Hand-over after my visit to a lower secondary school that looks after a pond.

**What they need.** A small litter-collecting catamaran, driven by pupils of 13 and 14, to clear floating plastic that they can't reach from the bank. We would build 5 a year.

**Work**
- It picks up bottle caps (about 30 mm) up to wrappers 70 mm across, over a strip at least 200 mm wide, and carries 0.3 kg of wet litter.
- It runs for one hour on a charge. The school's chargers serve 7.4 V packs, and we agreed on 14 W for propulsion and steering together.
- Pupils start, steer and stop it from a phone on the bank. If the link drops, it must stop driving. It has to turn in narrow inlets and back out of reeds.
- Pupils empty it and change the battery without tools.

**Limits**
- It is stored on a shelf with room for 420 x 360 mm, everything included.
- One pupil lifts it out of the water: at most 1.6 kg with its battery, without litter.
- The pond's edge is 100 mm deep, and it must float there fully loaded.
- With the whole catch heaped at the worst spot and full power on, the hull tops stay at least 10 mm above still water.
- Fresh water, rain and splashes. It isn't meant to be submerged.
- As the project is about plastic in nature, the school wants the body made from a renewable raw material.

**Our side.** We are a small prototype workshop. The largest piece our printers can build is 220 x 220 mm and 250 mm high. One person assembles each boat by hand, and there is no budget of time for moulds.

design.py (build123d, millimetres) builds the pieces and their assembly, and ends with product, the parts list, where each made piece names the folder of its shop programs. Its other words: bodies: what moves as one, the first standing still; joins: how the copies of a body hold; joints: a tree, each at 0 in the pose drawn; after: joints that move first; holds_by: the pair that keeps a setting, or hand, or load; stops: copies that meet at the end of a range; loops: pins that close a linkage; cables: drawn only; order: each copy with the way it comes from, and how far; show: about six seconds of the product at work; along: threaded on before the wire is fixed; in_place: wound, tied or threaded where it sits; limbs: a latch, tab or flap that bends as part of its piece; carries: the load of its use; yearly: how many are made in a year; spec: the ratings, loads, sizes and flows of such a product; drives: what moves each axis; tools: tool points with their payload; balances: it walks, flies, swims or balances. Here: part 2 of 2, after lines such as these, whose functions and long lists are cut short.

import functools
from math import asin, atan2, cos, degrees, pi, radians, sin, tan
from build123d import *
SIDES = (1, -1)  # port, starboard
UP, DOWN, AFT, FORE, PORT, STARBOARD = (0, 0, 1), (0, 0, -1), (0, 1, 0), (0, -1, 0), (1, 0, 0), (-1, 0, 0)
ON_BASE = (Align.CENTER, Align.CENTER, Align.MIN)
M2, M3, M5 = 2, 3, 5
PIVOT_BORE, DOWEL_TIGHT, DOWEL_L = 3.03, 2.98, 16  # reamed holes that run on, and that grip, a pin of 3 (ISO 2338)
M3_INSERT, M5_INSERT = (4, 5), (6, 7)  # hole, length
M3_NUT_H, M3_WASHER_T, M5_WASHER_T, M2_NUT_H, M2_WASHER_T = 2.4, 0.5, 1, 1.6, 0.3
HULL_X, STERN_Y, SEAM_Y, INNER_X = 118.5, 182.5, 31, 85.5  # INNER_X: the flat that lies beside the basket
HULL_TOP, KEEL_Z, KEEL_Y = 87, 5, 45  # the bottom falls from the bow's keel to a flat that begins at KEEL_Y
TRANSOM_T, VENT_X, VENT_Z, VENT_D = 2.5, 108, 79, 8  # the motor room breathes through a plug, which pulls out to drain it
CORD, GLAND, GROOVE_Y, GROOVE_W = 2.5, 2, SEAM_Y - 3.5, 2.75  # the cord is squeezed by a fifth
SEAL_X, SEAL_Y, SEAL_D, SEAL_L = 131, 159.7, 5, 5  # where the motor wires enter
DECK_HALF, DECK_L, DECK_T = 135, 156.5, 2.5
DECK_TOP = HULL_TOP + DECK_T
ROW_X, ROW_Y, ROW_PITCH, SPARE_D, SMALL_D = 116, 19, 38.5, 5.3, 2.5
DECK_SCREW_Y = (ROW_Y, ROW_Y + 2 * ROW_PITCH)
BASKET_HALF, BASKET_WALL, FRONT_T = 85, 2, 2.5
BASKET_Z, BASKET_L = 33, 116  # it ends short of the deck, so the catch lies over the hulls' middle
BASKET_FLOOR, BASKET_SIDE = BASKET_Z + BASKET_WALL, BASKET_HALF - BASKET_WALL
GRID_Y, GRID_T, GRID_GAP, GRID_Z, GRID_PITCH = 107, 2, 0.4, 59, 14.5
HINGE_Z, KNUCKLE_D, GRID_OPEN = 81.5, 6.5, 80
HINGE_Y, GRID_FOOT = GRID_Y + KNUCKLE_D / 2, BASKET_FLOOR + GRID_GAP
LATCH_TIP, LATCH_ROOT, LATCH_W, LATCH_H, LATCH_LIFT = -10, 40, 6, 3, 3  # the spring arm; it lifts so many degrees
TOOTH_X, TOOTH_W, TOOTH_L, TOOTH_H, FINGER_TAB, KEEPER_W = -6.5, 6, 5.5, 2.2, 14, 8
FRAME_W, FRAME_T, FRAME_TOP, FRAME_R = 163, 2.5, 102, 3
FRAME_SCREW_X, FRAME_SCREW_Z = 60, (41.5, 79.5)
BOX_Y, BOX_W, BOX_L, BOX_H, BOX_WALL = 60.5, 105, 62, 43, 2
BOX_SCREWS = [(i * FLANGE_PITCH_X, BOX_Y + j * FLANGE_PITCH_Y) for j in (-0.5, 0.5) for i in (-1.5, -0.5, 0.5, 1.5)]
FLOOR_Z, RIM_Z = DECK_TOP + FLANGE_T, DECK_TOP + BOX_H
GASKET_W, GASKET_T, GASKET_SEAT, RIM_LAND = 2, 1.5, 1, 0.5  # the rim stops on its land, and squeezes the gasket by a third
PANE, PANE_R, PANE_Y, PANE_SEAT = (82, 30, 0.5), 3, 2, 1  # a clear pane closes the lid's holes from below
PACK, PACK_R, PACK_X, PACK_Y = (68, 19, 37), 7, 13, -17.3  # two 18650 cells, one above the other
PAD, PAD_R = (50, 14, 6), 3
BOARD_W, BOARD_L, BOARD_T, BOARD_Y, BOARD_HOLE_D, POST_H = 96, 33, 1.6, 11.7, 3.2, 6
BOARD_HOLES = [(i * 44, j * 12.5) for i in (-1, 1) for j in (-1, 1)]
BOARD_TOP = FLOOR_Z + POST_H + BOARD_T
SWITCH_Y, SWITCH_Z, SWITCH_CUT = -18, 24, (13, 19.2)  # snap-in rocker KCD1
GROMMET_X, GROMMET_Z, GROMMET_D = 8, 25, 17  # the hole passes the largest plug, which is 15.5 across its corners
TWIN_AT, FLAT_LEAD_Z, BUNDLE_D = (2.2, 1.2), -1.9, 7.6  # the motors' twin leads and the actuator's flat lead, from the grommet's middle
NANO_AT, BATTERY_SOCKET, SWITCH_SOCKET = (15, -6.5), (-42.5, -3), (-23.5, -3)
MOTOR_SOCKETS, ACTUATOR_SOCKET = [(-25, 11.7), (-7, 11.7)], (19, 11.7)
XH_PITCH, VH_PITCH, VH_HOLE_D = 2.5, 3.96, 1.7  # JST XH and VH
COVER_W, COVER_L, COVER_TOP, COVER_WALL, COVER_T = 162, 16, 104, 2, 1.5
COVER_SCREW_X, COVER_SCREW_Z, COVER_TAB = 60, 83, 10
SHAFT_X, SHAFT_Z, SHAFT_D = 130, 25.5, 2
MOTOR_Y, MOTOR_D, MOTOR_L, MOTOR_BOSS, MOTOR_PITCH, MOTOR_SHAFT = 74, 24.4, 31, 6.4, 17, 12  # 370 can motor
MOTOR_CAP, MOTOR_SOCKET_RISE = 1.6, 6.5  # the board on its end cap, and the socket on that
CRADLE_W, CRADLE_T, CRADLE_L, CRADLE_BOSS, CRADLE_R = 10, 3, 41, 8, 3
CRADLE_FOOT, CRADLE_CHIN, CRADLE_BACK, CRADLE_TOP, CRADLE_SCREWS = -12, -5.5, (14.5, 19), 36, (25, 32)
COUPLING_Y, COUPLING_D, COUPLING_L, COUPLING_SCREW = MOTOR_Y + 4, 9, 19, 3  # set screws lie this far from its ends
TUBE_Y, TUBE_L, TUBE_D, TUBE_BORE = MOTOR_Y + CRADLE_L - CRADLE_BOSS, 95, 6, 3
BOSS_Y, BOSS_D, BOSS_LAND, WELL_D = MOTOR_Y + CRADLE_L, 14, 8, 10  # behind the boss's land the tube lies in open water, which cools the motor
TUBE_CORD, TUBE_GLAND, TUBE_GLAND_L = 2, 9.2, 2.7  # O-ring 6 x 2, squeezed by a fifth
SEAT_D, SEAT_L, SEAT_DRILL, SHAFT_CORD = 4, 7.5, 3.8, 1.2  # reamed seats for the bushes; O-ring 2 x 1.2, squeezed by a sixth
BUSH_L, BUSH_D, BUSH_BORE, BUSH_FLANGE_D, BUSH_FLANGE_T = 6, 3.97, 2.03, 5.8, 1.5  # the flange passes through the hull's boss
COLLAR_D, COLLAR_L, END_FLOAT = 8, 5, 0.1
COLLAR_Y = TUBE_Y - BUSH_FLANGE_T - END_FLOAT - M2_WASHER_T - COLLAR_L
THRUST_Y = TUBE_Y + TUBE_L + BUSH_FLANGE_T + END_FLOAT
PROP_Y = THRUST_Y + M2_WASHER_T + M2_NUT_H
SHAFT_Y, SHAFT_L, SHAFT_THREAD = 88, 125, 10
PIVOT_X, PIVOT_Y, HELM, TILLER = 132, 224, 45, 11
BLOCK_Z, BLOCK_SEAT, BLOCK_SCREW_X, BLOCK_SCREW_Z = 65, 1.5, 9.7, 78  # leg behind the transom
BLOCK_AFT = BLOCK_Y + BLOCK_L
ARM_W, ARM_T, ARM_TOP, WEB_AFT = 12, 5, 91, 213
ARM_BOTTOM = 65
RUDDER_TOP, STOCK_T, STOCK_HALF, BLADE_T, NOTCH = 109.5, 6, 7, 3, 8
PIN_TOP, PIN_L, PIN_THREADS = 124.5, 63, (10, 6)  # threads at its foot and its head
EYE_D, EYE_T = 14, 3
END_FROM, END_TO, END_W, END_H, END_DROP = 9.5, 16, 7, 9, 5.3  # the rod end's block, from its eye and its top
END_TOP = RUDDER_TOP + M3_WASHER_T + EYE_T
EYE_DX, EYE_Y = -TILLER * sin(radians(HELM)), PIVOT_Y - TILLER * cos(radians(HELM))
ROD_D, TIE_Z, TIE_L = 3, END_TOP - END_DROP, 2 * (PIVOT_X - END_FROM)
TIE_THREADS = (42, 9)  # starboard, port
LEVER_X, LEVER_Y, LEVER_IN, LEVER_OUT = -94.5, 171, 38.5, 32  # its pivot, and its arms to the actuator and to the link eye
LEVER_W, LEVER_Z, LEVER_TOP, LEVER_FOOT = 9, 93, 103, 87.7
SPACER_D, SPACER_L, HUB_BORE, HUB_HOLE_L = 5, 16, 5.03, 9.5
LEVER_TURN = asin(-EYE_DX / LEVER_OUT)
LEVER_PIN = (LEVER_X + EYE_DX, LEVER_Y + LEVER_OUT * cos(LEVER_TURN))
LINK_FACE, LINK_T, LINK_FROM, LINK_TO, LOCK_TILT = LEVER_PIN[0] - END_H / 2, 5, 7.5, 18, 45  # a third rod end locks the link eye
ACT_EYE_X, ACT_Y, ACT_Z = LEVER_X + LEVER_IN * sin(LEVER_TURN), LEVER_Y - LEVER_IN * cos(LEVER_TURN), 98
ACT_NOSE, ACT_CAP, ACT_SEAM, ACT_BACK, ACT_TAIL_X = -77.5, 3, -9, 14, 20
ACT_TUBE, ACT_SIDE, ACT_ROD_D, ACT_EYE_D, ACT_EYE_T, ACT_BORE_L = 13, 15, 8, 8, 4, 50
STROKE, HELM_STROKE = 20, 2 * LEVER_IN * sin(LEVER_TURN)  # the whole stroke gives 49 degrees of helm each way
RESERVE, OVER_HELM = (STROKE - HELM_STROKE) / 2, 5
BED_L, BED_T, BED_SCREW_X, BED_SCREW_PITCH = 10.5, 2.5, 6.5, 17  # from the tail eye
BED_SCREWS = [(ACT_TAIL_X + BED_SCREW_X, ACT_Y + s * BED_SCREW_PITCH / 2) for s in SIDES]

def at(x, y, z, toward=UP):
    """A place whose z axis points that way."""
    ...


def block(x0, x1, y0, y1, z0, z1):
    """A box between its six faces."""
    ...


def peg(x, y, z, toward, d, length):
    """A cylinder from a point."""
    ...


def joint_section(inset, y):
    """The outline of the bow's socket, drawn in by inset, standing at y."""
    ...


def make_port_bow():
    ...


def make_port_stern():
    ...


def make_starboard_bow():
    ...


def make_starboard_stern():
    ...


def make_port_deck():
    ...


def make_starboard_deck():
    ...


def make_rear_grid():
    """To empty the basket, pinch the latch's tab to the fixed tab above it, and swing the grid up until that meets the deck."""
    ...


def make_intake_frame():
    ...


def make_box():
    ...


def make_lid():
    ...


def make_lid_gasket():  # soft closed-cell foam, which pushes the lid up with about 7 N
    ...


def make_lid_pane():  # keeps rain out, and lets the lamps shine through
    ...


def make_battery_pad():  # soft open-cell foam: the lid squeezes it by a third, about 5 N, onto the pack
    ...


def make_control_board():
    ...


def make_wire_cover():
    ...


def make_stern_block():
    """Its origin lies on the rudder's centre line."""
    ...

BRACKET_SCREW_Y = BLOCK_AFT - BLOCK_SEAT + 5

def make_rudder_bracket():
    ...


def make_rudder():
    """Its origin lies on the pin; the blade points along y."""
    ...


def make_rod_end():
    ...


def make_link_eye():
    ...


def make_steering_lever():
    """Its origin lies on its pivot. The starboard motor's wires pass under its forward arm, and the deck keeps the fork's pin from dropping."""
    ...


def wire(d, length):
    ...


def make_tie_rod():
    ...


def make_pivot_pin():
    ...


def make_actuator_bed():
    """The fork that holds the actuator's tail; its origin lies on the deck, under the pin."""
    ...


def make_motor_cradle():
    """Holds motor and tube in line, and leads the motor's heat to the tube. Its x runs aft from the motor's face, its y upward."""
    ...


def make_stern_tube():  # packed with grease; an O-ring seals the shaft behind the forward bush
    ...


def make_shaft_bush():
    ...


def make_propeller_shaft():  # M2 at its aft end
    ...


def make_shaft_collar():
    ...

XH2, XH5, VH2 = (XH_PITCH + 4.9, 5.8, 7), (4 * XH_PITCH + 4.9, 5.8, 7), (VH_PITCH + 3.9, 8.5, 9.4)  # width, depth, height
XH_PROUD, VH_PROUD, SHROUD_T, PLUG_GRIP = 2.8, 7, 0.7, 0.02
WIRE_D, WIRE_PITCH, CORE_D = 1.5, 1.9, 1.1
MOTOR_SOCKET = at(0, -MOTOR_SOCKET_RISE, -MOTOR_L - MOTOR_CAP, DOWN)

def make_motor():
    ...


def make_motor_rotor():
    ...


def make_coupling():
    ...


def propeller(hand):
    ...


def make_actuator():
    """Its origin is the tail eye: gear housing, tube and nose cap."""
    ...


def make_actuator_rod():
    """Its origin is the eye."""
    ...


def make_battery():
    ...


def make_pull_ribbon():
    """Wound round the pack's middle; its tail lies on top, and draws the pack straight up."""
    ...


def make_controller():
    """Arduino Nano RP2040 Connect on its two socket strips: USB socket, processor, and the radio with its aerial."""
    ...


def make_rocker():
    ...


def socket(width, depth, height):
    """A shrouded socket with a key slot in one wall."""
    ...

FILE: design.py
def plug(width, depth, height, proud):
    """A keyed plug; its friction lock bears on the shroud."""
    x, y, top = width / 2 - SHROUD_T + PLUG_GRIP, depth / 2 - SHROUD_T + PLUG_GRIP, height + proud
    with BuildPart() as housing:
        add([block(-x, x, -y, y, 2, top), block(-0.5, 0.5, 0, depth / 2, 2.5, top), block(-width / 2, width / 2, -y, y, top - 1, top)])
    return housing.part


def make_grommet():
    """It is slit, and is laid round the leads once their plugs are through the wall; the shut slits are left out"""
    with BuildPart() as grommet:
        add([peg(0, 0, 0, UP, GROMMET_D + 3, 1.5), peg(0, 0, -BOX_WALL, DOWN, GROMMET_D + 3, 1.5)])
        fillet(grommet.edges().filter_by(GeomType.CIRCLE), 0.5)
        add(peg(0, 0, 0, DOWN, GROMMET_D, BOX_WALL))
        with BuildSketch():
            with Locations([(s * TWIN_AT[0], -TWIN_AT[1]) for s in SIDES]):
                SlotCenterToCenter(WIRE_D, WIRE_D, rotation=90)
            with Locations((0, -FLAT_LEAD_Z)):
                SlotCenterToCenter(4 * CORE_D, CORE_D)
        extrude(amount=2 * BOX_WALL, both=True, mode=Mode.SUBTRACT)
    return grommet.part


def make_cable_tie():
    """Drawn tight round the wires behind the grommet, which it can't pass."""
    with BuildPart() as tie:
        add([peg(0, 0, 0, UP, BUNDLE_D + 2, 2.5), block(-2.3, 2.3, 4, 8, 0, 4.5)])
        Hole(BUNDLE_D / 2)
    return tie.part


def make_hull_vent():
    """A rubber plug with a grip, a barb and a membrane across its bore: air passes, water doesn't."""
    r, barb = VENT_D / 2, -TRANSOM_T
    with BuildPart() as vent:
        with BuildSketch(Plane.XZ):
            Polygon((0, 4), (0, 3.5), (2, 3.5), (2, barb - 2), (r - 0.5, barb - 2), (r + 0.6, barb), (r, barb), (r, 0), (r + 2, 0), (r + 2, 1.5),
                    (r, 1.5), (r, 4.5), (r + 1, 4.5), (r + 1, 6), (2, 6), (2, 4), align=None)
        revolve(axis=Axis.Z)
    return vent.part


def make_wire_potting():
    with BuildPart() as potting:
        add(peg(0, 0, 0, DOWN, SEAL_D - 0.06, SEAL_L))
        with Locations([(0, s * WIRE_PITCH / 2) for s in SIDES]):
            Hole(WIRE_D / 2)
    return potting.part


def make_hull_ring():
    """The O-ring, as it lies in the port groove."""
    path = joint_section(GLAND - CORD / 2, GROOVE_Y - GROOVE_W / 2).outer_wire()
    with BuildPart() as cord:
        with BuildSketch(Plane(path @ 0, z_dir=path % 0)):
            Circle(CORD / 2)
        sweep(path=path)
    return cord.part


# ---------------------------------------------------------------- standard parts

PAN_HEADS = {2.9: (5.5, 2.4), M3: (5.6, 2.4), M5: (9.5, 3.7)}  # across, high
NUTS = {M2: (4, M2_NUT_H), M3: (5.5, M3_NUT_H)}  # across flats, high


@functools.cache
def pan_screw(d, length):
    """ISO 7045, or for d 2.9 a tapping screw."""
    head, high = PAN_HEADS[d]
    tip, taper = (0.3, 2.3) if d == 2.9 else (0.38 * d, 0.12 * d)
    with BuildPart() as screw:
        with BuildSketch(Plane.XZ):
            with BuildLine():
                Polyline((0.3 * head, high), (0, high), (0, -length), (tip, -length), (d / 2, taper - length), (d / 2, 0), (head / 2, 0), (head / 2, 0.42 * high))
                TangentArc((head / 2, 0.42 * high), (0.3 * head, high), tangent=(0, 1))
            make_face()
        revolve(axis=Axis.Z)
        with BuildSketch(Plane.XZ):
            Polygon((-0.27 * head, high), (-0.08 * head, 0.3 * high), (0.08 * head, 0.3 * high), (0.27 * head, high), align=None)
        slot = extrude(amount=0.06 * head, both=True, mode=Mode.PRIVATE)
        add([slot, slot.rotate(Axis.Z, 90)], mode=Mode.SUBTRACT)
    return screw.part


@functools.cache
def nut(d, locking=False):
    flats, high = NUTS[d]
    with BuildPart() as hexagon:
        Cylinder(flats * 0.58, high, align=ON_BASE)
        chamfer(hexagon.edges().filter_by(GeomType.CIRCLE), flats * 0.07)
        with BuildSketch():
            RegularPolygon(flats / 2, 6, major_radius=False)
        extrude(amount=high, mode=Mode.INTERSECT)
        if locking:
            add(peg(0, 0, high, UP, flats - 0.3, 1.6))
            chamfer(hexagon.edges().sort_by(Axis.Z)[-1], 0.4)
        Hole(d / 2)
    return hexagon.part


@functools.cache
def ring(bore, outside, z0, z1):
    """A washer or a heat-set insert."""
    with BuildPart() as part:
        add(peg(0, 0, z0, UP, outside, z1 - z0))
        Hole(bore / 2)
    return part.part


@functools.cache
def o_ring(bore, cord):
    with BuildPart() as part:
        Torus((bore + cord) / 2, cord / 2)
    return part.part


@functools.cache
def set_screw():
    with BuildPart() as screw:
        add(peg(0, 0, 0, DOWN, M2, 3))
        chamfer(screw.edges().sort_by(Axis.Z)[0], 0.25)
        with BuildSketch():
            RegularPolygon(0.45, 6, major_radius=False)
        extrude(amount=-1.2, mode=Mode.SUBTRACT)
    return screw.part


# ---------------------------------------------------------------- assembly

def on_shaft(side, y, toward=AFT):
    return at(side * SHAFT_X, y, SHAFT_Z, toward)


def on_board(place, turn=0):
    return Location((place[0], BOX_Y + BOARD_Y + place[1], BOARD_TOP), (0, 0, turn))


def eye(side, z, toward=UP):
    return at(side * PIVOT_X + EYE_DX, EYE_Y, z, toward)


def on_lever(y, z):
    return Location((LEVER_X, LEVER_Y, 0), (0, 0, degrees(LEVER_TURN))) * Pos(0, y, z)


LOCK_FACE = LINK_FACE + LINK_T + M3_NUT_H + EYE_T  # the third rod end's port face
LINK_EYE = Plane((LINK_FACE, EYE_Y, TIE_Z), FORE, STARBOARD).location
ROD_ENDS = [*[eye(s, END_TOP) * Rot(0, 0, 90 + 90 * s) for s in SIDES],  # one on each tiller, and a third that locks the link eye
            Plane((LOCK_FACE, EYE_Y, TIE_Z), (0, cos(radians(LOCK_TILT)), -sin(radians(LOCK_TILT))), PORT).location]
DECK_SCREWS = [(s * ROW_X, y) for s in SIDES for y in DECK_SCREW_Y]
FRAME_SCREWS = [(s * FRAME_SCREW_X, z) for s in SIDES for z in FRAME_SCREW_Z]
SPACER_Z = HULL_TOP + M3_WASHER_T

if __name__ == "__main__":
    stern_block, bracket, rod_end, rudder = make_stern_block(), make_rudder_bracket(), make_rod_end(), make_rudder()
    cradle, tube, bush, shaft, collar = make_motor_cradle(), make_stern_tube(), make_shaft_bush(), make_propeller_shaft(), make_shaft_collar()
    motor, rotor, coupling, potting = make_motor(), make_motor_rotor(), make_coupling(), make_wire_potting()
    hull_ring, vent, dowel, motor_plug = make_hull_ring(), make_hull_vent(), wire(ROD_D, DOWEL_L), plug(*XH2, XH_PROUD)
    pin, eye_insert = make_pivot_pin(), ring(M3, M3_INSERT[0], -EYE_T, 0)
    m5_insert, m3_insert = ring(M5, M5_INSERT[0], -M5_INSERT[1], 0), ring(M3, M3_INSERT[0], -M3_INSERT[1], 0)
    m5_washer, m3_washer, m2_washer = ring(5.3, 10, 0, M5_WASHER_T), ring(3.2, 7, 0, M3_WASHER_T), ring(2.2, 5, 0, M2_WASHER_T)
    assembly = Compound(children=[
        Location() * make_port_deck(),  # Port deck-1
        Location() * make_starboard_deck(),  # Starboard deck-1
        Location() * make_port_bow(),  # Port bow-1
        Location() * make_port_stern(),  # Port stern-1
        Location() * make_starboard_bow(),  # Starboard bow-1
        Location() * make_starboard_stern(),  # Starboard stern-1
        *[place * hull_ring for place in (Location(), Location((0, 2 * GROOVE_Y - GROOVE_W, 0), (0, 0, 180)))],  # Hull ring
        *[at(s * VENT_X, STERN_Y, VENT_Z, AFT) * vent for s in SIDES],  # Hull vent
        *[at(x, y, HULL_TOP) * m5_insert for x, y in DECK_SCREWS],  # Hull insert
        *[at(x, y, DECK_TOP) * m5_washer for x, y in DECK_SCREWS],  # Deck washer
        *[at(x, y, DECK_TOP + M5_WASHER_T) * pan_screw(M5, 10) for x, y in DECK_SCREWS],  # Deck screw
        Location() * make_intake_frame(),  # Intake frame-1
        *[at(x, -FRAME_T, z, FORE) * m3_washer for x, z in FRAME_SCREWS],  # Frame washer
        *[at(x, -FRAME_T - M3_WASHER_T, z, FORE) * pan_screw(2.9, 9.5) for x, z in FRAME_SCREWS],  # Frame screw
        Location() * make_rear_grid(),  # Rear grid-1
        *[at(s * BASKET_HALF, HINGE_Y, HINGE_Z, (-s, 0, 0)) * dowel for s in SIDES],  # Grid pin
        at(0, DECK_L, 0) * make_wire_cover(),  # Wire cover-1
        *[at(s * COVER_SCREW_X, DECK_L + COVER_WALL, COVER_SCREW_Z, AFT) * pan_screw(2.9, 9.5) for s in SIDES],  # Cover screw

        at(0, BOX_Y, DECK_TOP) * make_box(),  # Box-1
        *[at(x, y, DECK_TOP) * m5_insert for x, y in BOX_SCREWS],  # Box insert
        *[at(x, y, FLOOR_Z) * m5_washer for x, y in BOX_SCREWS],  # Box washer
        *[at(x, y, FLOOR_Z + M5_WASHER_T) * pan_screw(M5, 10) for x, y in BOX_SCREWS],  # Box screw
        at(0, BOX_Y, RIM_Z) * make_lid(),  # Lid-1
        at(0, BOX_Y, RIM_Z + GASKET_SEAT - GASKET_T) * make_lid_gasket(),  # Lid gasket-1
        at(0, BOX_Y + PANE_Y, RIM_Z + PANE_SEAT - PANE[2]) * make_lid_pane(),  # Lid pane-1
        at(PACK_X, BOX_Y + PACK_Y, RIM_Z - PAD[2]) * make_battery_pad(),  # Battery pad-1
        at(PACK_X, BOX_Y + PACK_Y, FLOOR_Z) * make_battery(),  # Battery-1
        at(PACK_X, BOX_Y + PACK_Y, FLOOR_Z) * make_pull_ribbon(),  # Pull ribbon-1
        Plane((-BOX_W / 2, BOX_Y + SWITCH_Y, DECK_TOP + SWITCH_Z), UP, STARBOARD).location * make_rocker(),  # Main switch-1
        at(GROMMET_X, BOX_Y + BOX_L / 2, DECK_TOP + GROMMET_Z, AFT) * make_grommet(),  # Grommet-1
        at(GROMMET_X, BOX_Y + BOX_L / 2 - BOX_WALL - 1.5, DECK_TOP + GROMMET_Z, FORE) * make_cable_tie(),  # Cable tie-1
        *[on_board(hole) * Pos(Z=-BOARD_T) * m3_insert for hole in BOARD_HOLES],  # Board insert
        at(0, BOX_Y + BOARD_Y, BOARD_TOP - BOARD_T) * make_control_board(),  # Control board-1
        *[on_board(hole) * pan_screw(M3, 6) for hole in BOARD_HOLES],  # Board screw
        on_board(NANO_AT) * make_controller(),  # Controller-1
        *[on_board(place) * socket(*VH2) for place in (BATTERY_SOCKET, SWITCH_SOCKET)],  # Power socket
        *[on_board(place) * plug(*VH2, VH_PROUD) for place in (BATTERY_SOCKET, SWITCH_SOCKET)],  # Power plug
        *[on_board(place, 90) * socket(*XH2) for place in MOTOR_SOCKETS],  # Motor socket
        *[place * motor_plug for place in (*[on_board(spot, 90) for spot in MOTOR_SOCKETS], *[on_shaft(s, MOTOR_Y) * MOTOR_SOCKET for s in SIDES])],  # Motor plug
        on_board(ACTUATOR_SOCKET) * socket(*XH5),  # Actuator socket-1
        on_board(ACTUATOR_SOCKET) * plug(*XH5, XH_PROUD),  # Actuator plug-1

        *[on_shaft(s, TUBE_Y) * tube for s in SIDES],  # Stern tube
        *[on_shaft(s, y, way) * bush for y, way in ((TUBE_Y, AFT), (TUBE_Y + TUBE_L, FORE)) for s in SIDES],  # Shaft bush
        *[on_shaft(s, TUBE_Y + BUSH_L + SHAFT_CORD / 2) * o_ring(SHAFT_D, SHAFT_CORD) for s in SIDES],  # Shaft seal
        *[on_shaft(s, BOSS_Y + TUBE_GLAND_L - TUBE_CORD / 2) * o_ring(TUBE_D, TUBE_CORD) for s in SIDES],  # Tube ring
        *[on_shaft(s, MOTOR_Y, PORT) * cradle for s in SIDES],  # Motor cradle
        *[at(s * SHAFT_X, BOSS_Y - CRADLE_T, SHAFT_Z + rise, FORE) * pan_screw(2.9, 9.5) for s in SIDES for rise in CRADLE_SCREWS],  # Cradle screw
        *[on_shaft(s, MOTOR_Y) * motor for s in SIDES],  # Motor
        *[on_shaft(s, MOTOR_Y) * rotor for s in SIDES],  # Motor rotor
        *[at(s * SHAFT_X, MOTOR_Y + CRADLE_T, SHAFT_Z + k * MOTOR_PITCH / 2, AFT) * pan_screw(M3, 6) for s in SIDES for k in SIDES],  # Motor screw
        *[on_shaft(s, COUPLING_Y) * coupling for s in SIDES],  # Coupling
        *[at(s * SHAFT_X + SHAFT_D / 2 + 3, y, SHAFT_Z, PORT) * set_screw() for y in (COUPLING_Y + COUPLING_SCREW, COUPLING_Y + COUPLING_L - COUPLING_SCREW, COLLAR_Y + COLLAR_L / 2) for s in SIDES],  # Set screw
        *[on_shaft(s, SHAFT_Y) * shaft for s in SIDES],  # Propeller shaft
        *[on_shaft(s, COLLAR_Y) * collar for s in SIDES],  # Shaft collar
        *[on_shaft(s, y) * m2_washer for y in (COLLAR_Y + COLLAR_L, THRUST_Y) for s in SIDES],  # Thrust washer
        *[on_shaft(s, PROP_Y - M2_NUT_H) * nut(M2) for s in SIDES],  # Propeller nut
        on_shaft(1, PROP_Y) * propeller(1),  # Port propeller-1
        on_shaft(-1, PROP_Y) * propeller(-1),  # Starboard propeller-1
        *[at(s * SEAL_X, SEAL_Y, HULL_TOP) * potting for s in SIDES],  # Wire potting

        *[at(s * PIVOT_X, 0, 0) * stern_block for s in SIDES],  # Stern block
        *[at(s * PIVOT_X + k * BLOCK_SCREW_X, BLOCK_AFT, BLOCK_SCREW_Z, AFT) * pan_screw(2.9, 19) for s in SIDES for k in SIDES],  # Block screw
        *[at(s * PIVOT_X, 0, 0) * bracket for s in SIDES],  # Rudder bracket
        *[at(s * PIVOT_X, BRACKET_SCREW_Y, BLOCK_SCREW_Z, AFT) * pan_screw(2.9, 13) for s in SIDES],  # Bracket screw
        Location((PIVOT_X, PIVOT_Y, 0), (0, 0, -HELM)) * rudder,  # Port rudder-1
        Location((-PIVOT_X, PIVOT_Y, 0), (0, 0, -HELM)) * rudder,  # Starboard rudder-1
        *[at(s * PIVOT_X, PIVOT_Y, ARM_TOP) * m3_washer for s in SIDES],  # Rudder washer
        *[at(s * PIVOT_X, PIVOT_Y, ARM_BOTTOM, DOWN) * m3_insert for s in SIDES],  # Pivot insert
        *[at(s * PIVOT_X, PIVOT_Y, PIN_TOP - PIN_L) * pin for s in SIDES],  # Pivot pin
        *[at(s * PIVOT_X, PIVOT_Y, z, DOWN) * nut(M3) for z in (PIN_TOP - 0.3 - M3_NUT_H, PIN_TOP - 0.3, ARM_BOTTOM) for s in SIDES],  # Pivot nut
        *[place * rod_end for place in ROD_ENDS],  # Rod end
        LINK_EYE * make_link_eye(),  # Link eye-1
        *[place * eye_insert for place in ROD_ENDS],  # Eye insert
        LINK_EYE * m3_insert,  # Link insert-1
        *[place * at(END_TO, 0, -END_DROP, PORT) * m3_insert for place in ROD_ENDS[:2]],  # Rod insert
        at(LINK_FACE + LINK_T, EYE_Y, TIE_Z, PORT) * nut(M3),  # Link nut-1
        at(EYE_DX - TIE_L / 2, EYE_Y, TIE_Z, PORT) * make_tie_rod(),  # Tie rod-1
        *[eye(s, RUDDER_TOP) * m3_washer for s in SIDES],  # Tiller washer
        *[eye(s, END_TOP) * pan_screw(M3, 16) for s in SIDES],  # Tiller screw
        *[eye(s, RUDDER_TOP - EYE_T - 0.2, DOWN) * nut(M3, True) for s in SIDES],  # Tiller nut

        on_lever(0, 0) * make_steering_lever(),  # Steering lever-1
        on_lever(LEVER_OUT, LEVER_Z) * dowel,  # Lever pin-1
        on_lever(0, HULL_TOP) * m3_insert,  # Lever insert-1
        *[on_lever(0, z) * m3_washer for z in (HULL_TOP, SPACER_Z + SPACER_L)],  # Lever washer
        on_lever(0, SPACER_Z) * ring(3.2, SPACER_D, 0, SPACER_L),  # Lever spacer-1
        on_lever(0, SPACER_Z + SPACER_L + M3_WASHER_T) * pan_screw(M3, 25),  # Lever screw-1
        at(ACT_TAIL_X, ACT_Y, DECK_TOP) * make_actuator_bed(),  # Actuator bed-1
        *[at(x, y, DECK_TOP + BED_T) * pan_screw(2.9, 9.5) for x, y in BED_SCREWS],  # Bed screw
        at(ACT_TAIL_X, ACT_Y, ACT_Z) * make_actuator(),  # Actuator-1
        at(ACT_EYE_X, ACT_Y, ACT_Z) * make_actuator_rod(),  # Actuator rod-1
        *[at(x, ACT_Y, DECK_TOP + 0.5) * dowel for x in (ACT_TAIL_X, ACT_EYE_X)],  # Fork pin
    ])


# ---------------------------------------------------------------- product

def made(name, material, finish, **more):
    return {name: {"folder": name.lower().replace(" ", "_"), "material": material, "finish": finish, **more}}


def standard(size, *names):
    return {name: {"bought": size} for name in names}


def stainless(size, *names):
    return {name: {"bought": size, "material": "stainless steel 304", "finish": "stainless steel"} for name in names}


def unit(name, sold_as, material, finish, grams, **more):
    return {name: {"bought": sold_as, "material": material, "finish": finish, "grams": grams, **more}}


def thread(male, d, start, end):
    return {"male": male, "d": d, "pitch": {M2: 0.4, M3: 0.5}[d], "from": list(start), "to": list(end)}


def end_threads(length, runs):
    return [thread(True, M3, (0, 0, 0), (0, 0, runs[0])), thread(True, M3, (0, 0, length), (0, 0, length - runs[1]))]


def copies(name, *numbers):
    return [f"{name}-{n}" for n in numbers]


def put(what, toward=None, travel=20):
    return {"put": [what] if isinstance(what, str) else what, **({"from": list(toward), "travel": travel} if toward else {})}


def group(name, *steps):
    return {"group": name, "steps": list(steps)}


GREY, BLACK, WHITE, GREEN = "#7f8ca0 plastic", "#2c323b plastic", "#f2f3f0 plastic", "#0fa958 plastic"
MOTOR = "brushed DC motor 370, 7.4 V 6 W, 8 mN m at 4000 rpm, with thermal cut-out, 100 nF suppressor and JST XH socket on its end cap"
ACTUATOR = "waterproof mini linear actuator IP66, 7.4 V 2 W, 20 N, 10 mm/s, stroke 20, lead screw that gives way at 30 N, end switches and potentiometer"
PROP_THREAD = [thread(False, M2, (0, 0, 0), (0, 0, 9))]
HANDS = ((1, "Port", 1), (2, "Starboard", -1))  # copy number, name, side


def hull_steps(n, hand):
    """One hull with its drive cartridge. The collar is set on a feeler gauge while all is in the open; the cartridge then goes in, and comes out again, through the spigot."""
    pair = (2 * n - 1, 2 * n)
    return [
        group(f"{hand} tube", put(f"Stern tube-{n}"), put(f"Shaft seal-{n}", FORE, 12), put(f"Shaft bush-{n}", FORE, 10), put(f"Shaft bush-{n + 2}", AFT, 10)),
        group(f"{hand} shaft", put(f"Propeller shaft-{n}"), put(f"Propeller nut-{n}", AFT, 15), put(f"Thrust washer-{n + 2}", FORE, 125)),
        group(f"{hand} drive", put(f"Motor cradle-{n}"), put([f"Motor-{n}", f"Motor rotor-{n}"], FORE, 15), put(copies("Motor screw", *pair), AFT, 45),
              {"put": [f"Coupling-{n}"], "path": [[0, 9, 0], [15, 0, 0]]}, put(f"Set screw-{n}", PORT, 6), put(f"@{hand} tube", AFT, 15),
              put(f"Thrust washer-{n}", PORT, 12), put(f"Shaft collar-{n}", PORT, 12), put(f"@{hand} shaft", AFT, 125), put(copies("Set screw", n + 2, n + 4), PORT, 6)),
        group(f"{hand} bow", put(f"{hand} bow-1"), put(f"Hull insert-{pair[0]}", UP, 10)),
        group(f"{hand} hull", put(f"{hand} stern-1"), put(f"Hull insert-{pair[1]}", UP, 10), put(f"Hull vent-{n}", AFT, 8), put(f"Tube ring-{n}", FORE, 105),
              put(f"@{hand} drive", FORE, 200), put(copies("Cradle screw", *pair), FORE, 110), {"put": [f"Wire potting-{n}"], "in_place": "poured"},
              put(f"Motor plug-{n + 2}", FORE, 25), {"put": [f"Hull ring-{n}"], "in_place": "opened"}, put(f"@{hand} bow", FORE, 15), put(f"{hand} propeller-1", AFT, 15))]


def rudder_steps(n, hand):
    return [put(f"Stern block-{n}", AFT, 25), put(copies("Block screw", 2 * n - 1, 2 * n), AFT, 25),
            group(f"bracket {n}", put(f"Rudder bracket-{n}"), put(f"Pivot insert-{n}", DOWN, 8)), put(f"@bracket {n}", UP, 45), put(f"Bracket screw-{n}", AFT, 50),
            put(f"Rudder washer-{n}", UP, 10), put(f"{hand} rudder-1", AFT, 30),
            group(f"pivot {n}", put(f"Pivot pin-{n}"), put(f"Pivot nut-{n}", UP, 8), put(f"Pivot nut-{n + 2}", UP, 8)),
            put(f"@pivot {n}", UP, 60), put(f"Pivot nut-{n + 4}", DOWN, 8),
            group(f"rod end {n}", put(f"Rod end-{n}"), put(f"Eye insert-{n}", UP, 6), put(f"Rod insert-{n}", STARBOARD if n == 1 else PORT, 8))]


def cable(d, colour, way, ends_on="frame"):
    """Way points are (x, y, height above the deck) with their headings."""
    bodies = ["frame"] * (len(way) - 1) + [ends_on]
    return {"d": d, "finish": f"{colour} plastic", "through": [[body, [x, y, DECK_TOP + h], list(heading)] for body, ((x, y, h), heading) in zip(bodies, way)]}


def plug_top(place, dx, dy, height):
    return (place[0] + dx, BOX_Y + BOARD_Y + place[1] + dy, BOARD_TOP - DECK_TOP + height)

def motor_wire(side, red):
    """From the board through the grommet, under the wire cover, across the deck's corner and through the potting to the plug on the motor, with a loop to draw that out."""
    k = 1 if red else -1
    start = plug_top(MOTOR_SOCKETS[0 if side > 0 else 1], 0, k * XH_PITCH / 2, XH2[2] + XH_PROUD)
    out_x, out_h, seal_y = GROMMET_X + side * TWIN_AT[0], GROMMET_Z + TWIN_AT[1] + k * WIRE_D / 2, SEAL_Y - side * k * WIRE_PITCH / 2
    lane, lane_h = 69.5 - 1.5 * side, out_h + 3
    end_x, end_y, end_h = side * SHAFT_X + k * XH_PITCH / 2, MOTOR_Y - MOTOR_L - MOTOR_CAP - XH2[2] - XH_PROUD, SHAFT_Z + MOTOR_SOCKET_RISE - DECK_TOP
    turn = [((start[0] + 3, 77, lane_h), (0.8, -1, 0)), ((0, lane, lane_h), PORT)] if side > 0 else [((start[0], lane + 5.5, lane_h), FORE), ((start[0] + 6.4, lane, lane_h), PORT)]
    way = [(start, UP), *turn, ((out_x, lane + 7, lane_h - 1), (0, 1, -0.25)), ((out_x, 85, out_h), AFT), ((out_x, 95, out_h), AFT)]
    if side > 0 and red:  # hangs in a drip loop
        way += [((32, 113, 21), (1, 0.8, -0.6)), ((48, 131, 6), (1, 0.9, -0.45)), ((60, 138, 3.5), (1, 0.25, 0.1)), ((75, 146, 8.5), (1, 0.35, 0)), ((86, 149, 8), (1, 0.2, -0.1))]
    elif side > 0:
        way += [((29, 115, 21), (1, 1, -0.3)), ((44, 136, 13), (0.6, 1, -0.3)), ((57, 148, 10), (1, 0.3, -0.1)), ((76, 151.5, 6), (1, 0.1, -0.25))]
    else:  # round the actuator's tail, along the cover and under the lever
        way += [((22, 116, 21 + 0.9 * k), (0.8, 1, -0.35)), ((35 + k, 137, 12), (0, 1, -0.35)), ((20, 153.5 + k, 10), STARBOARD), ((-60, 153.5 + k, 10), STARBOARD),
                ((-84, 153.5 + k, 1.5), STARBOARD)]
    corner = [((106, 153.5 - k, 6 + 1.6 * k), (1, 0.2, -0.05))] if side > 0 else [((-105, 153.5 + k, 1.5), STARBOARD)]
    way += [*corner, ((side * 124, seal_y - 1, 4.3 + 0.4 * k), (side, 0.25, -0.15)),
            ((side * SEAL_X, seal_y, -DECK_T), DOWN), ((side * SEAL_X, seal_y, -DECK_T - SEAL_L - 1), DOWN),
            ((end_x, 140, -21), (0, -1, -0.1)), ((end_x, 100, -22), FORE), ((end_x, 45, -34), (0, -1, -0.4)), ((end_x, end_y - 7, end_h + 8), DOWN), ((end_x, end_y, end_h), AFT)]
    return cable(WIRE_D, "red" if red else "black", way)


def battery_wire(k):
    end = plug_top(BATTERY_SOCKET, k * VH_PITCH / 2, 0, VH2[2] + VH_PROUD)
    return cable(1.8, "red" if k > 0 else "black", [((PACK_X - PACK[0] / 2, BOX_Y + PACK_Y + 2 * k, 34), STARBOARD), ((end[0] + 3, 57, 35), (-0.4, 1, 0)), (end, DOWN)])


def switch_wire(k):
    end, tag = plug_top(SWITCH_SOCKET, k * VH_PITCH / 2, 0, VH2[2] + VH_PROUD), SWITCH_Z - 3.5 * k
    return cable(1.8, "red", [((-BOX_W / 2 + 17.1, BOX_Y + SWITCH_Y, tag), PORT), ((-27 + 2 * k, 51, tag + 1), (0.1, 1, 0.4)), ((end[0], 63, 32.5), AFT), (end, DOWN)])


def actuator_wire(k, colour):
    """One core of the actuator's flat lead, k from its middle"""
    out_h, beside = GROMMET_Z + FLAT_LEAD_Z, -k * CORE_D
    return cable(CORE_D - 0.1, colour, [(plug_top(ACTUATOR_SOCKET, k * XH_PITCH, 0, XH5[2] + XH_PROUD), UP), ((24 - 1.3 * beside, 76, 27), FORE),
                                        ((16, 67 + beside, 26), STARBOARD), ((GROMMET_X + beside, 76, out_h + 2), (0, 1, -0.25)), ((GROMMET_X + beside, 85, out_h), AFT),
                                        ((GROMMET_X + beside, 95, out_h), AFT), ((beside - 2, 110, 13), (-0.3, 0.6, -1)),
                                        ((beside, ACT_Y - ACT_SIDE / 2, ACT_Z - DECK_TOP), AFT)], "actuator")


product = {
    "name": "Litter-collecting catamaran",
    "yearly": 5,
    "pieces": {
        **{k: v for name in ("Port bow", "Port stern", "Starboard bow", "Starboard stern", "Port deck", "Starboard deck", "Rear grid") for k, v in made(name, "PLA", GREY).items()},
        **made("Intake frame", "PLA", WHITE), **made("Box", "PLA", BLACK), **made("Lid", "PLA", WHITE), **made("Wire cover", "PLA", GREEN),
        **made("Stern block", "PLA", WHITE), **made("Port rudder", "PLA", GREEN, folder="rudder"), **made("Starboard rudder", "PLA", GREEN, folder="rudder"),
        **made("Rudder bracket", "PLA", GREEN), **made("Rod end", "PLA", WHITE), **made("Link eye", "PLA", WHITE),
        **made("Actuator bed", "PLA", BLACK), **made("Steering lever", "PLA", GREEN), **made("Motor cradle", "aluminium 6061-T6", "aluminium"),
        **made("Tie rod", "stainless steel 304", "stainless steel", threads=end_threads(TIE_L, TIE_THREADS)),
        **made("Pivot pin", "stainless steel 304", "stainless steel", threads=end_threads(PIN_L, PIN_THREADS)),
        **made("Propeller shaft", "stainless steel 316", "stainless steel", threads=[thread(True, M2, (0, 0, SHAFT_L), (0, 0, SHAFT_L - SHAFT_THREAD))]),
        **made("Stern tube", "brass C360", "brass"), **made("Shaft bush", "phosphor bronze", "bronze"),
        **made("Shaft collar", "brass C360", "brass", threads=[thread(False, M2, (COLLAR_D / 2, 0, COLLAR_L / 2), (SHAFT_D / 2, 0, COLLAR_L / 2))]),
        **made("Lid pane", "PET", "clear"), **made("Lid gasket", "foam", "black foam"), **made("Battery pad", "foam", "black foam"), **made("Control board", "FR4", "green"),

        **unit("Motor", MOTOR, "steel", "zinc steel", 34, threads=[thread(False, M3, (0, s * MOTOR_PITCH / 2, 0), (0, s * MOTOR_PITCH / 2, -4)) for s in SIDES]),
        **unit("Motor rotor", MOTOR, "steel", "steel", 17),
        **unit("Coupling", "flexible slit coupling 9 x 19, bores 2 and 2", "aluminium", "aluminium", 3,
               threads=[thread(False, M2, (COUPLING_D / 2, 0, z), (SHAFT_D / 2, 0, z)) for z in (COUPLING_SCREW, COUPLING_L - COUPLING_SCREW)]),
        **unit("Port propeller", "model boat propeller 32 x 28, three blades, right hand, M2", "PA6", "black plastic", 1.5, threads=PROP_THREAD),
        **unit("Starboard propeller", "model boat propeller 32 x 28, three blades, left hand, M2", "PA6", "black plastic", 1.5, threads=PROP_THREAD),
        **unit("Actuator", ACTUATOR, "aluminium", "aluminium", 38), **unit("Actuator rod", ACTUATOR, "aluminium", "aluminium", 8),
        **unit("Battery", "lithium-ion battery pack 2S 18650, 7.4 V 2.2 Ah, with protection board and thermistor", "PVC", "blue plastic", 98),
        **unit("Controller", "Arduino Nano RP2040 Connect controller module 3.3 V 0.5 W, with Bluetooth and Wi-Fi radio and gyro, on socket strips", "FR4", "#1d5f9e plastic", 9),
        **unit("Power socket", "JST VH socket, 2 pins, 10 A", "PA6", WHITE, 0.7), **unit("Power plug", "JST VH plug, 2 pins, 10 A", "PA6", WHITE, 0.9),
        **unit("Motor socket", "JST XH socket, 2 pins, 3 A", "PA6", WHITE, 0.3), **unit("Motor plug", "JST XH plug, 2 pins, 3 A", "PA6", WHITE, 0.3),
        **unit("Actuator socket", "JST XH socket, 5 pins, 3 A", "PA6", WHITE, 0.6), **unit("Actuator plug", "JST XH plug, 5 pins, 3 A", "PA6", WHITE, 0.6),
        **unit("Grommet", "split sealing cable grommet IP65, hole 17, wall 2, for two twin leads and a flat lead", "rubber EPDM", "black rubber", 1.5),
        **unit("Wire potting", "polyurethane marine sealant", "TPU", "black rubber", 0.1),
        **unit("Hull ring", "O-ring 65 x 2.5, silicone 40 Shore A, greased", "silicone", "black rubber", 1.2),
        **unit("Cable tie", "cable tie 2.5 x 100", "PA6", "black plastic", 0.2),
        **unit("Hull vent", "push-in membrane vent plug IP67, hole 8, wall 2.5", "rubber EPDM", "black rubber", 0.6),
        **unit("Pull ribbon", "self-adhesive cloth pull tape 10 x 0.3", "fabric", "red fabric", 0.3, flexible=True),
        **unit("Main switch", "sealed rocker switch KCD1, IP65, 6 A, snap-in, with gasket", "PA6", "black plastic", 4.5),
        **unit("Lever spacer", "spacer sleeve 5 x 3.2 x 16", "stainless steel 304", "stainless steel", 1.5),
        **{name: {"bought": f"ORING {bore}x{cord}", "material": "rubber NBR"} for name, bore, cord in (("Shaft seal", SHAFT_D, SHAFT_CORD), ("Tube ring", TUBE_D, TUBE_CORD))},
        **standard("INSERT M5x7", "Hull insert", "Box insert"), **standard("INSERT M3x3", "Eye insert"),
        **standard("INSERT M3x5", "Lever insert", "Link insert", "Pivot insert", "Rod insert", "Board insert"),
        **standard("NYLON M3", "Rudder washer", "Tiller washer"), **standard("NYLON M2", "Thrust washer"),
        **stainless("ISO7045 M5x10", "Deck screw", "Box screw"), **stainless("ISO7089 M5", "Deck washer", "Box washer"),
        **stainless("ISO7045 M3x6", "Motor screw", "Board screw"), **stainless("ISO7045 M3x16", "Tiller screw"), **stainless("ISO7045 M3x25", "Lever screw"),
        **stainless("ISO7089 M3", "Frame washer", "Lever washer"), **stainless("ISO2338 3x16", "Grid pin", "Lever pin", "Fork pin"),
        **stainless("TAPPING 2.9x9.5", "Frame screw", "Cover screw", "Cradle screw", "Bed screw"),
        **stainless("TAPPING 2.9x13", "Bracket screw"), **stainless("TAPPING 2.9x19", "Block screw"),
        **stainless("ISO4032 M3", "Pivot nut", "Link nut"), **stainless("ISO10511 M3", "Tiller nut"),
        **stainless("ISO4032 M2", "Propeller nut"), **stainless("ISO4026 M2x3", "Set screw"),
    },
    "bodies": {
        "frame": ["Port deck-1"],
        **{f"{hand.lower()} shaft": [f"Motor rotor-{n}", f"Coupling-{n}", f"Propeller shaft-{n}", f"Shaft collar-{n}", f"Propeller nut-{n}", f"{hand} propeller-1",
                                     *copies("Set screw", n, n + 2, n + 4), *copies("Thrust washer", n, n + 2)] for n, hand, _ in HANDS},
        "port blade": ["Port rudder-1"],
        "starboard blade": ["Starboard rudder-1"],
        "actuator": ["Actuator-1"],
        "actuator rod": ["Actuator rod-1"],
        "lever": ["Steering lever-1", "Lever pin-1", "Fork pin-2"],
        "tie rod": ["Tie rod-1", "Link eye-1", "Link insert-1", "Link nut-1", *copies("Rod end", 1, 2, 3), *copies("Tiller screw", 1, 2), *copies("Tiller nut", 1, 2),
                    *copies("Tiller washer", 1, 2), *copies("Eye insert", 1, 2, 3), *copies("Rod insert", 1, 2)],
        "gate": ["Rear grid-1", *copies("Grid pin", 1, 2)],
    },
    "joins": [
        ["Port deck-1", "Starboard deck-1", "glue"],
        # Tube and bushes are bonded with retaining compound, which leaves the bores as they were reamed
        *[join for n, hand, _ in HANDS for join in (
            [f"Stern tube-{n}", f"Motor cradle-{n}", "glue"], [f"Shaft bush-{n}", f"Stern tube-{n}", "glue"], [f"Shaft bush-{n + 2}", f"Stern tube-{n}", "glue"],
            [f"Wire potting-{n}", f"{hand} stern-1", "glue"], [f"Hull vent-{n}", f"{hand} stern-1", "snap"], [f"Grid pin-{n}", "Rear grid-1", "glue"],
            [f"Power socket-{n}", "Control board-1", "solder"], [f"Motor socket-{n}", "Control board-1", "solder"])],
        ["Actuator socket-1", "Control board-1", "solder"],
        ["Lid-1", "Box-1", "snap"], ["Main switch-1", "Box-1", "snap"], ["Grommet-1", "Box-1", "snap"],
        ["Lid gasket-1", "Lid-1", "glue"], ["Lid pane-1", "Lid-1", "glue"], ["Battery pad-1", "Lid-1", "glue"], ["Pull ribbon-1", "Battery-1", "glue"],
        ["Lever pin-1", "Steering lever-1", "glue"], ["Fork pin-1", "Actuator bed-1", "press"], ["Fork pin-2", "Steering lever-1", "press"],
        ["Controller-1", "Control board-1", "solder"],  # only its socket strips are soldered: the module pulls out to be programmed
        # The plugs hold by their own locks and pull out by hand
        *[[f"{kind} plug-{n}", f"{kind} socket-{n}", "press"] for kind, count in (("Power", 2), ("Motor", 2), ("Actuator", 1)) for n in range(1, count + 1)],
        *[[f"Motor plug-{n + 2}", f"Motor-{n}", "press"] for n, _, _ in HANDS],
        # Medium thread lock, which a spanner undoes; the motor screws and set screws get it too
        *[join for n, hand, _ in HANDS for join in (
            [f"{hand} propeller-1", f"Propeller shaft-{n}", "glue"], [f"Propeller nut-{n}", f"Propeller shaft-{n}", "glue"],
            ["Tie rod-1", f"Rod insert-{n}", "glue"])],
        # The inserts are knurled and melted in with an iron
        *[[insert, host, "press"] for n, hand, _ in HANDS for insert, host in (
            (f"Hull insert-{2 * n - 1}", f"{hand} bow-1"), (f"Hull insert-{2 * n}", f"{hand} stern-1"),
            (f"Pivot insert-{n}", f"Rudder bracket-{n}"), (f"Rod insert-{n}", f"Rod end-{n}"))],
        *[[f"Box insert-{k}", "Port deck-1" if x > 0 else "Starboard deck-1", "press"] for k, (x, _) in enumerate(BOX_SCREWS, 1)],
        *[[insert, "Box-1", "press"] for insert in copies("Board insert", 1, 2, 3, 4)],
        *[[f"Eye insert-{n}", f"Rod end-{n}", "press"] for n in (1, 2, 3)], ["Link insert-1", "Link eye-1", "press"], ["Lever insert-1", "Starboard stern-1", "press"],
    ],
    "joints": [
        *[{"name": f"{hand.lower()} propeller", "type": "hinge", "on": "frame", "moves": f"{hand.lower()} shaft", "at": [s * SHAFT_X, TUBE_Y, SHAFT_Z], "axis": AFT} for _, hand, s in HANDS],
        {"name": "tail pin", "type": "hinge", "on": "frame", "moves": "actuator", "at": [ACT_TAIL_X, ACT_Y, ACT_Z], "axis": UP},
        {"name": "steering", "type": "slide", "on": "actuator", "moves": "actuator rod", "at": [ACT_NOSE, ACT_Y, ACT_Z], "axis": STARBOARD, "range": [-RESERVE, STROKE - RESERVE]},
        {"name": "lever", "type": "hinge", "on": "frame", "moves": "lever", "at": [LEVER_X, LEVER_Y, ACT_Z], "axis": UP},
        *[{"name": f"{hand.lower()} rudder", "type": "hinge", "on": "frame", "moves": f"{hand.lower()} blade", "at": [s * PIVOT_X, PIVOT_Y, ARM_TOP], "axis": UP,
           "range": [-OVER_HELM, 2 * HELM + OVER_HELM]} for _, hand, s in HANDS],
        {"name": "tiller pin", "type": "hinge", "on": "starboard blade", "moves": "tie rod", "at": [EYE_DX - PIVOT_X, EYE_Y, RUDDER_TOP], "axis": UP},
        {"name": "gate", "type": "hinge", "on": "frame", "moves": "gate", "at": [0, HINGE_Y, HINGE_Z], "axis": PORT, "range": [0, GRID_OPEN],
         "after": {"latch": LATCH_LIFT}, "holds_by": "hand"},  # a tailgate: it falls back, and a push latches it
    ],
    "limbs": [{"name": "latch", "of": "Rear grid-1", "box": [[LATCH_TIP - 0.5, GRID_Y - 1, BASKET_Z - 1], [LATCH_ROOT - 1, GRID_Y + FINGER_TAB + 1, GRID_FOOT + LATCH_H + 0.5]],
               "at": [LATCH_ROOT - 1, GRID_Y + LATCH_W / 2, GRID_FOOT + LATCH_H / 2], "axis": AFT, "range": [0, LATCH_LIFT]}],
    "stops": [{"joint": "gate", "at": 0, "between": ["Rear grid-1", "Starboard deck-1"]}, {"joint": "gate", "at": GRID_OPEN, "between": ["Rear grid-1", "Port deck-1"]}],
    "loops": [
        {"between": ["tie rod", "port blade"], "at": [EYE_DX + PIVOT_X, EYE_Y, RUDDER_TOP], "axis": UP},
        {"between": ["actuator rod", "lever"], "at": [ACT_EYE_X, ACT_Y, ACT_Z], "axis": UP},
        {"between": ["tie rod", "lever"], "type": "slot", "at": [*LEVER_PIN, TIE_Z], "axis": UP, "along": AFT},
    ],
    "drives": [
        *[{"joint": f"{hand.lower()} propeller", "by": [f"Motor-{n}", f"Motor rotor-{n}"], "rated": 0.008, "peak": 0.02, "speed": 24000} for n, hand, _ in HANDS],
        {"joint": "steering", "by": ["Actuator-1", "Actuator rod-1"], "rated": 20, "peak": 30, "speed": 10},
    ],
    "tools": [{"on": "Port deck-1", "at": [0, GRID_Y / 2, BASKET_FLOOR], "payload_kg": 0.3}],  # the litter lies in both halves of the basket
    "carries": [{"on": ["Port deck-1", "Starboard deck-1"], "newtons": 3}],
    "balances": True,  # it floats
    # Rails: 7.4 V from the pack, 5 A at most: battery lead (0.75 mm2), J1, fuse F1, J2 and the main switch, which cuts every drive.
    #        3.3 V, 150 mA, from the controller's own regulator: logic, radio, two lamps and the actuator's potentiometer.
    # Port motor, 1.9 A stalled: gate driver U1, bridge Q1 to Q4, shunt R1 to input A2, J3, red and black 0.33 mm2 (AWG 22, the largest that JST XH contacts take).
    # Starboard motor: U2, Q5 to Q8, R2 to A3, J4, the same.
    # Actuator motor, 0.6 A stalled: U3, Q9 to Q12, R3 to A6, J5 pins 1 and 2; its potentiometer: J5 pins 3 to 5, to input A0; one five-core lead.
    # A propeller that draws over 1.4 A for a second is fouled: the controller stops it, and tries it astern. Each motor has its own thermal cut-out too.
    # Command: a phone on the bank starts, steers and stops the boat over the controller's radio, and the gyro holds its heading.
    #        The motors stay off until the phone starts them, and stop when the link is lost.
    # The pack's voltage: divider to input A1. At 7.0 V the phone is told to bring the boat in; the cut-off is at 6.4 V.
    "cables": [*[motor_wire(s, red) for s in SIDES for red in (True, False)], *[battery_wire(k) for k in SIDES], *[switch_wire(k) for k in SIDES],
               *[actuator_wire(k, colour) for k, colour in enumerate(("red", "black", "orange", "purple", "yellow"), -2)]],
    "order": [
        *[step for n, hand, _ in HANDS for step in hull_steps(n, hand)],
        put("Starboard deck-1"), {"put": ["Rear grid-1"], "path": [[0, 0, 2], [100, 0, 0]]}, put("Grid pin-2", STARBOARD), put("Port deck-1", PORT, 100), put("Grid pin-1", PORT),
        put(copies("Box insert", *range(1, 9)), UP, 10),
        group("box", put("Box-1"), put(copies("Board insert", 1, 2, 3, 4), UP, 45)), put("@box", UP),
        put(copies("Box washer", *range(1, 9)), UP, 50), put(copies("Box screw", *range(1, 9)), UP, 55),
        put("@Port hull", DOWN, 60), put("@Starboard hull", DOWN, 60), put(copies("Deck washer", 1, 2, 3, 4), UP), put(copies("Deck screw", 1, 2, 3, 4), UP),
        put("Intake frame-1", FORE), put(copies("Frame washer", 1, 2, 3, 4), FORE), put(copies("Frame screw", 1, 2, 3, 4), FORE),
        *[step for n, hand, _ in HANDS for step in rudder_steps(n, hand)],
        put("Lever insert-1", UP, 8), put("Lever washer-1", UP), put("Lever spacer-1", UP),
        group("lever", put("Steering lever-1"), put("Lever pin-1", UP)), put("@lever", UP, 25), put("Lever washer-2", UP), put("Lever screw-1", UP, 30),
        put(["Actuator-1", "Actuator rod-1"], PORT, 150), put("Fork pin-2", UP), put("Actuator bed-1", PORT), put("Fork pin-1", UP), put(copies("Bed screw", 1, 2), UP),
        group("lock", put("Rod end-3"), put("Eye insert-3", PORT, 6)), group("link eye", put("Link eye-1"), put("Link insert-1", STARBOARD, 8)),
        group("tie rod", put("Tie rod-1"), put("@lock", STARBOARD, 55), put("Link nut-1", STARBOARD, 45), put("@link eye", STARBOARD, 45),
              put("@rod end 1", PORT, 12), put("@rod end 2", STARBOARD, 12)),
        put(copies("Tiller washer", 1, 2), UP), put("@tie rod", UP, 35), put(copies("Tiller screw", 1, 2), UP),
        {"put": copies("Tiller nut", 1, 2), "path": [[0, 0, -9.7], [-20, 0, 0]]},
        put("Wire cover-1", UP, 30), put(copies("Cover screw", 1, 2), AFT), put("Main switch-1", STARBOARD, 25),
        group("board", put("Control board-1"), put(["Controller-1", *copies("Power socket", 1, 2), *copies("Motor socket", 1, 2), "Actuator socket-1"], UP, 10)),
        put("@board", UP, 45), put(copies("Board screw", 1, 2, 3, 4), UP, 45),
        group("pack", put("Battery-1"), {"put": ["Pull ribbon-1"], "in_place": "wound"}),
        put([*copies("Motor plug", 1, 2), "Actuator plug-1"], UP, 35), put("Grommet-1", AFT, 8), {"put": ["Cable tie-1"], "in_place": "tied"},
        put("@pack", UP, 45), put(copies("Power plug", 1, 2), UP, 35),
        group("lid", put("Lid-1"), put("Lid gasket-1", DOWN, 10), put("Lid pane-1", DOWN, 10), put("Battery pad-1", DOWN, 10)), put("@lid", UP, 15),
    ],
    "show": [
        {"move": {"steering": HELM_STROKE / 2, "port propeller": -720, "starboard propeller": 720}, "seconds": 1, "steady": True},
        {"move": {"port propeller": -1800, "starboard propeller": 1800}, "seconds": 1, "steady": True},
        {"move": {"steering": HELM_STROKE, "port propeller": -2160, "starboard propeller": 2880}, "seconds": 1, "steady": True},
        {"move": {"steering": 0, "port propeller": -3600, "starboard propeller": 3600}, "seconds": 2, "steady": True},
        {"move": {"latch": LATCH_LIFT}, "seconds": 0.2}, {"move": {"gate": 70}, "seconds": 0.7},
        {"move": {"gate": 0}, "seconds": 0.7}, {"move": {"latch": 0}, "seconds": 0.2},
    ],
    # The hulls are sized for prints that are solid throughout, 1480 g in all. Empty it floats with 33 of freeboard, 32 at the bow, and the sill 14 under water;
    # with the payload spread over the basket at least 22 are left all round, and with all of it against the rear grid 16 at the transom (11 at full thrust).
    "spec": {"grams": 1270, "volts": 7.4, "watts": 14, "run_hours": 1,
             "work": [{"drive": "steering", "by": "motor", "out": "port rudder", "travel": 2 * HELM, "newtons": 100, "rated": 20}]},
}
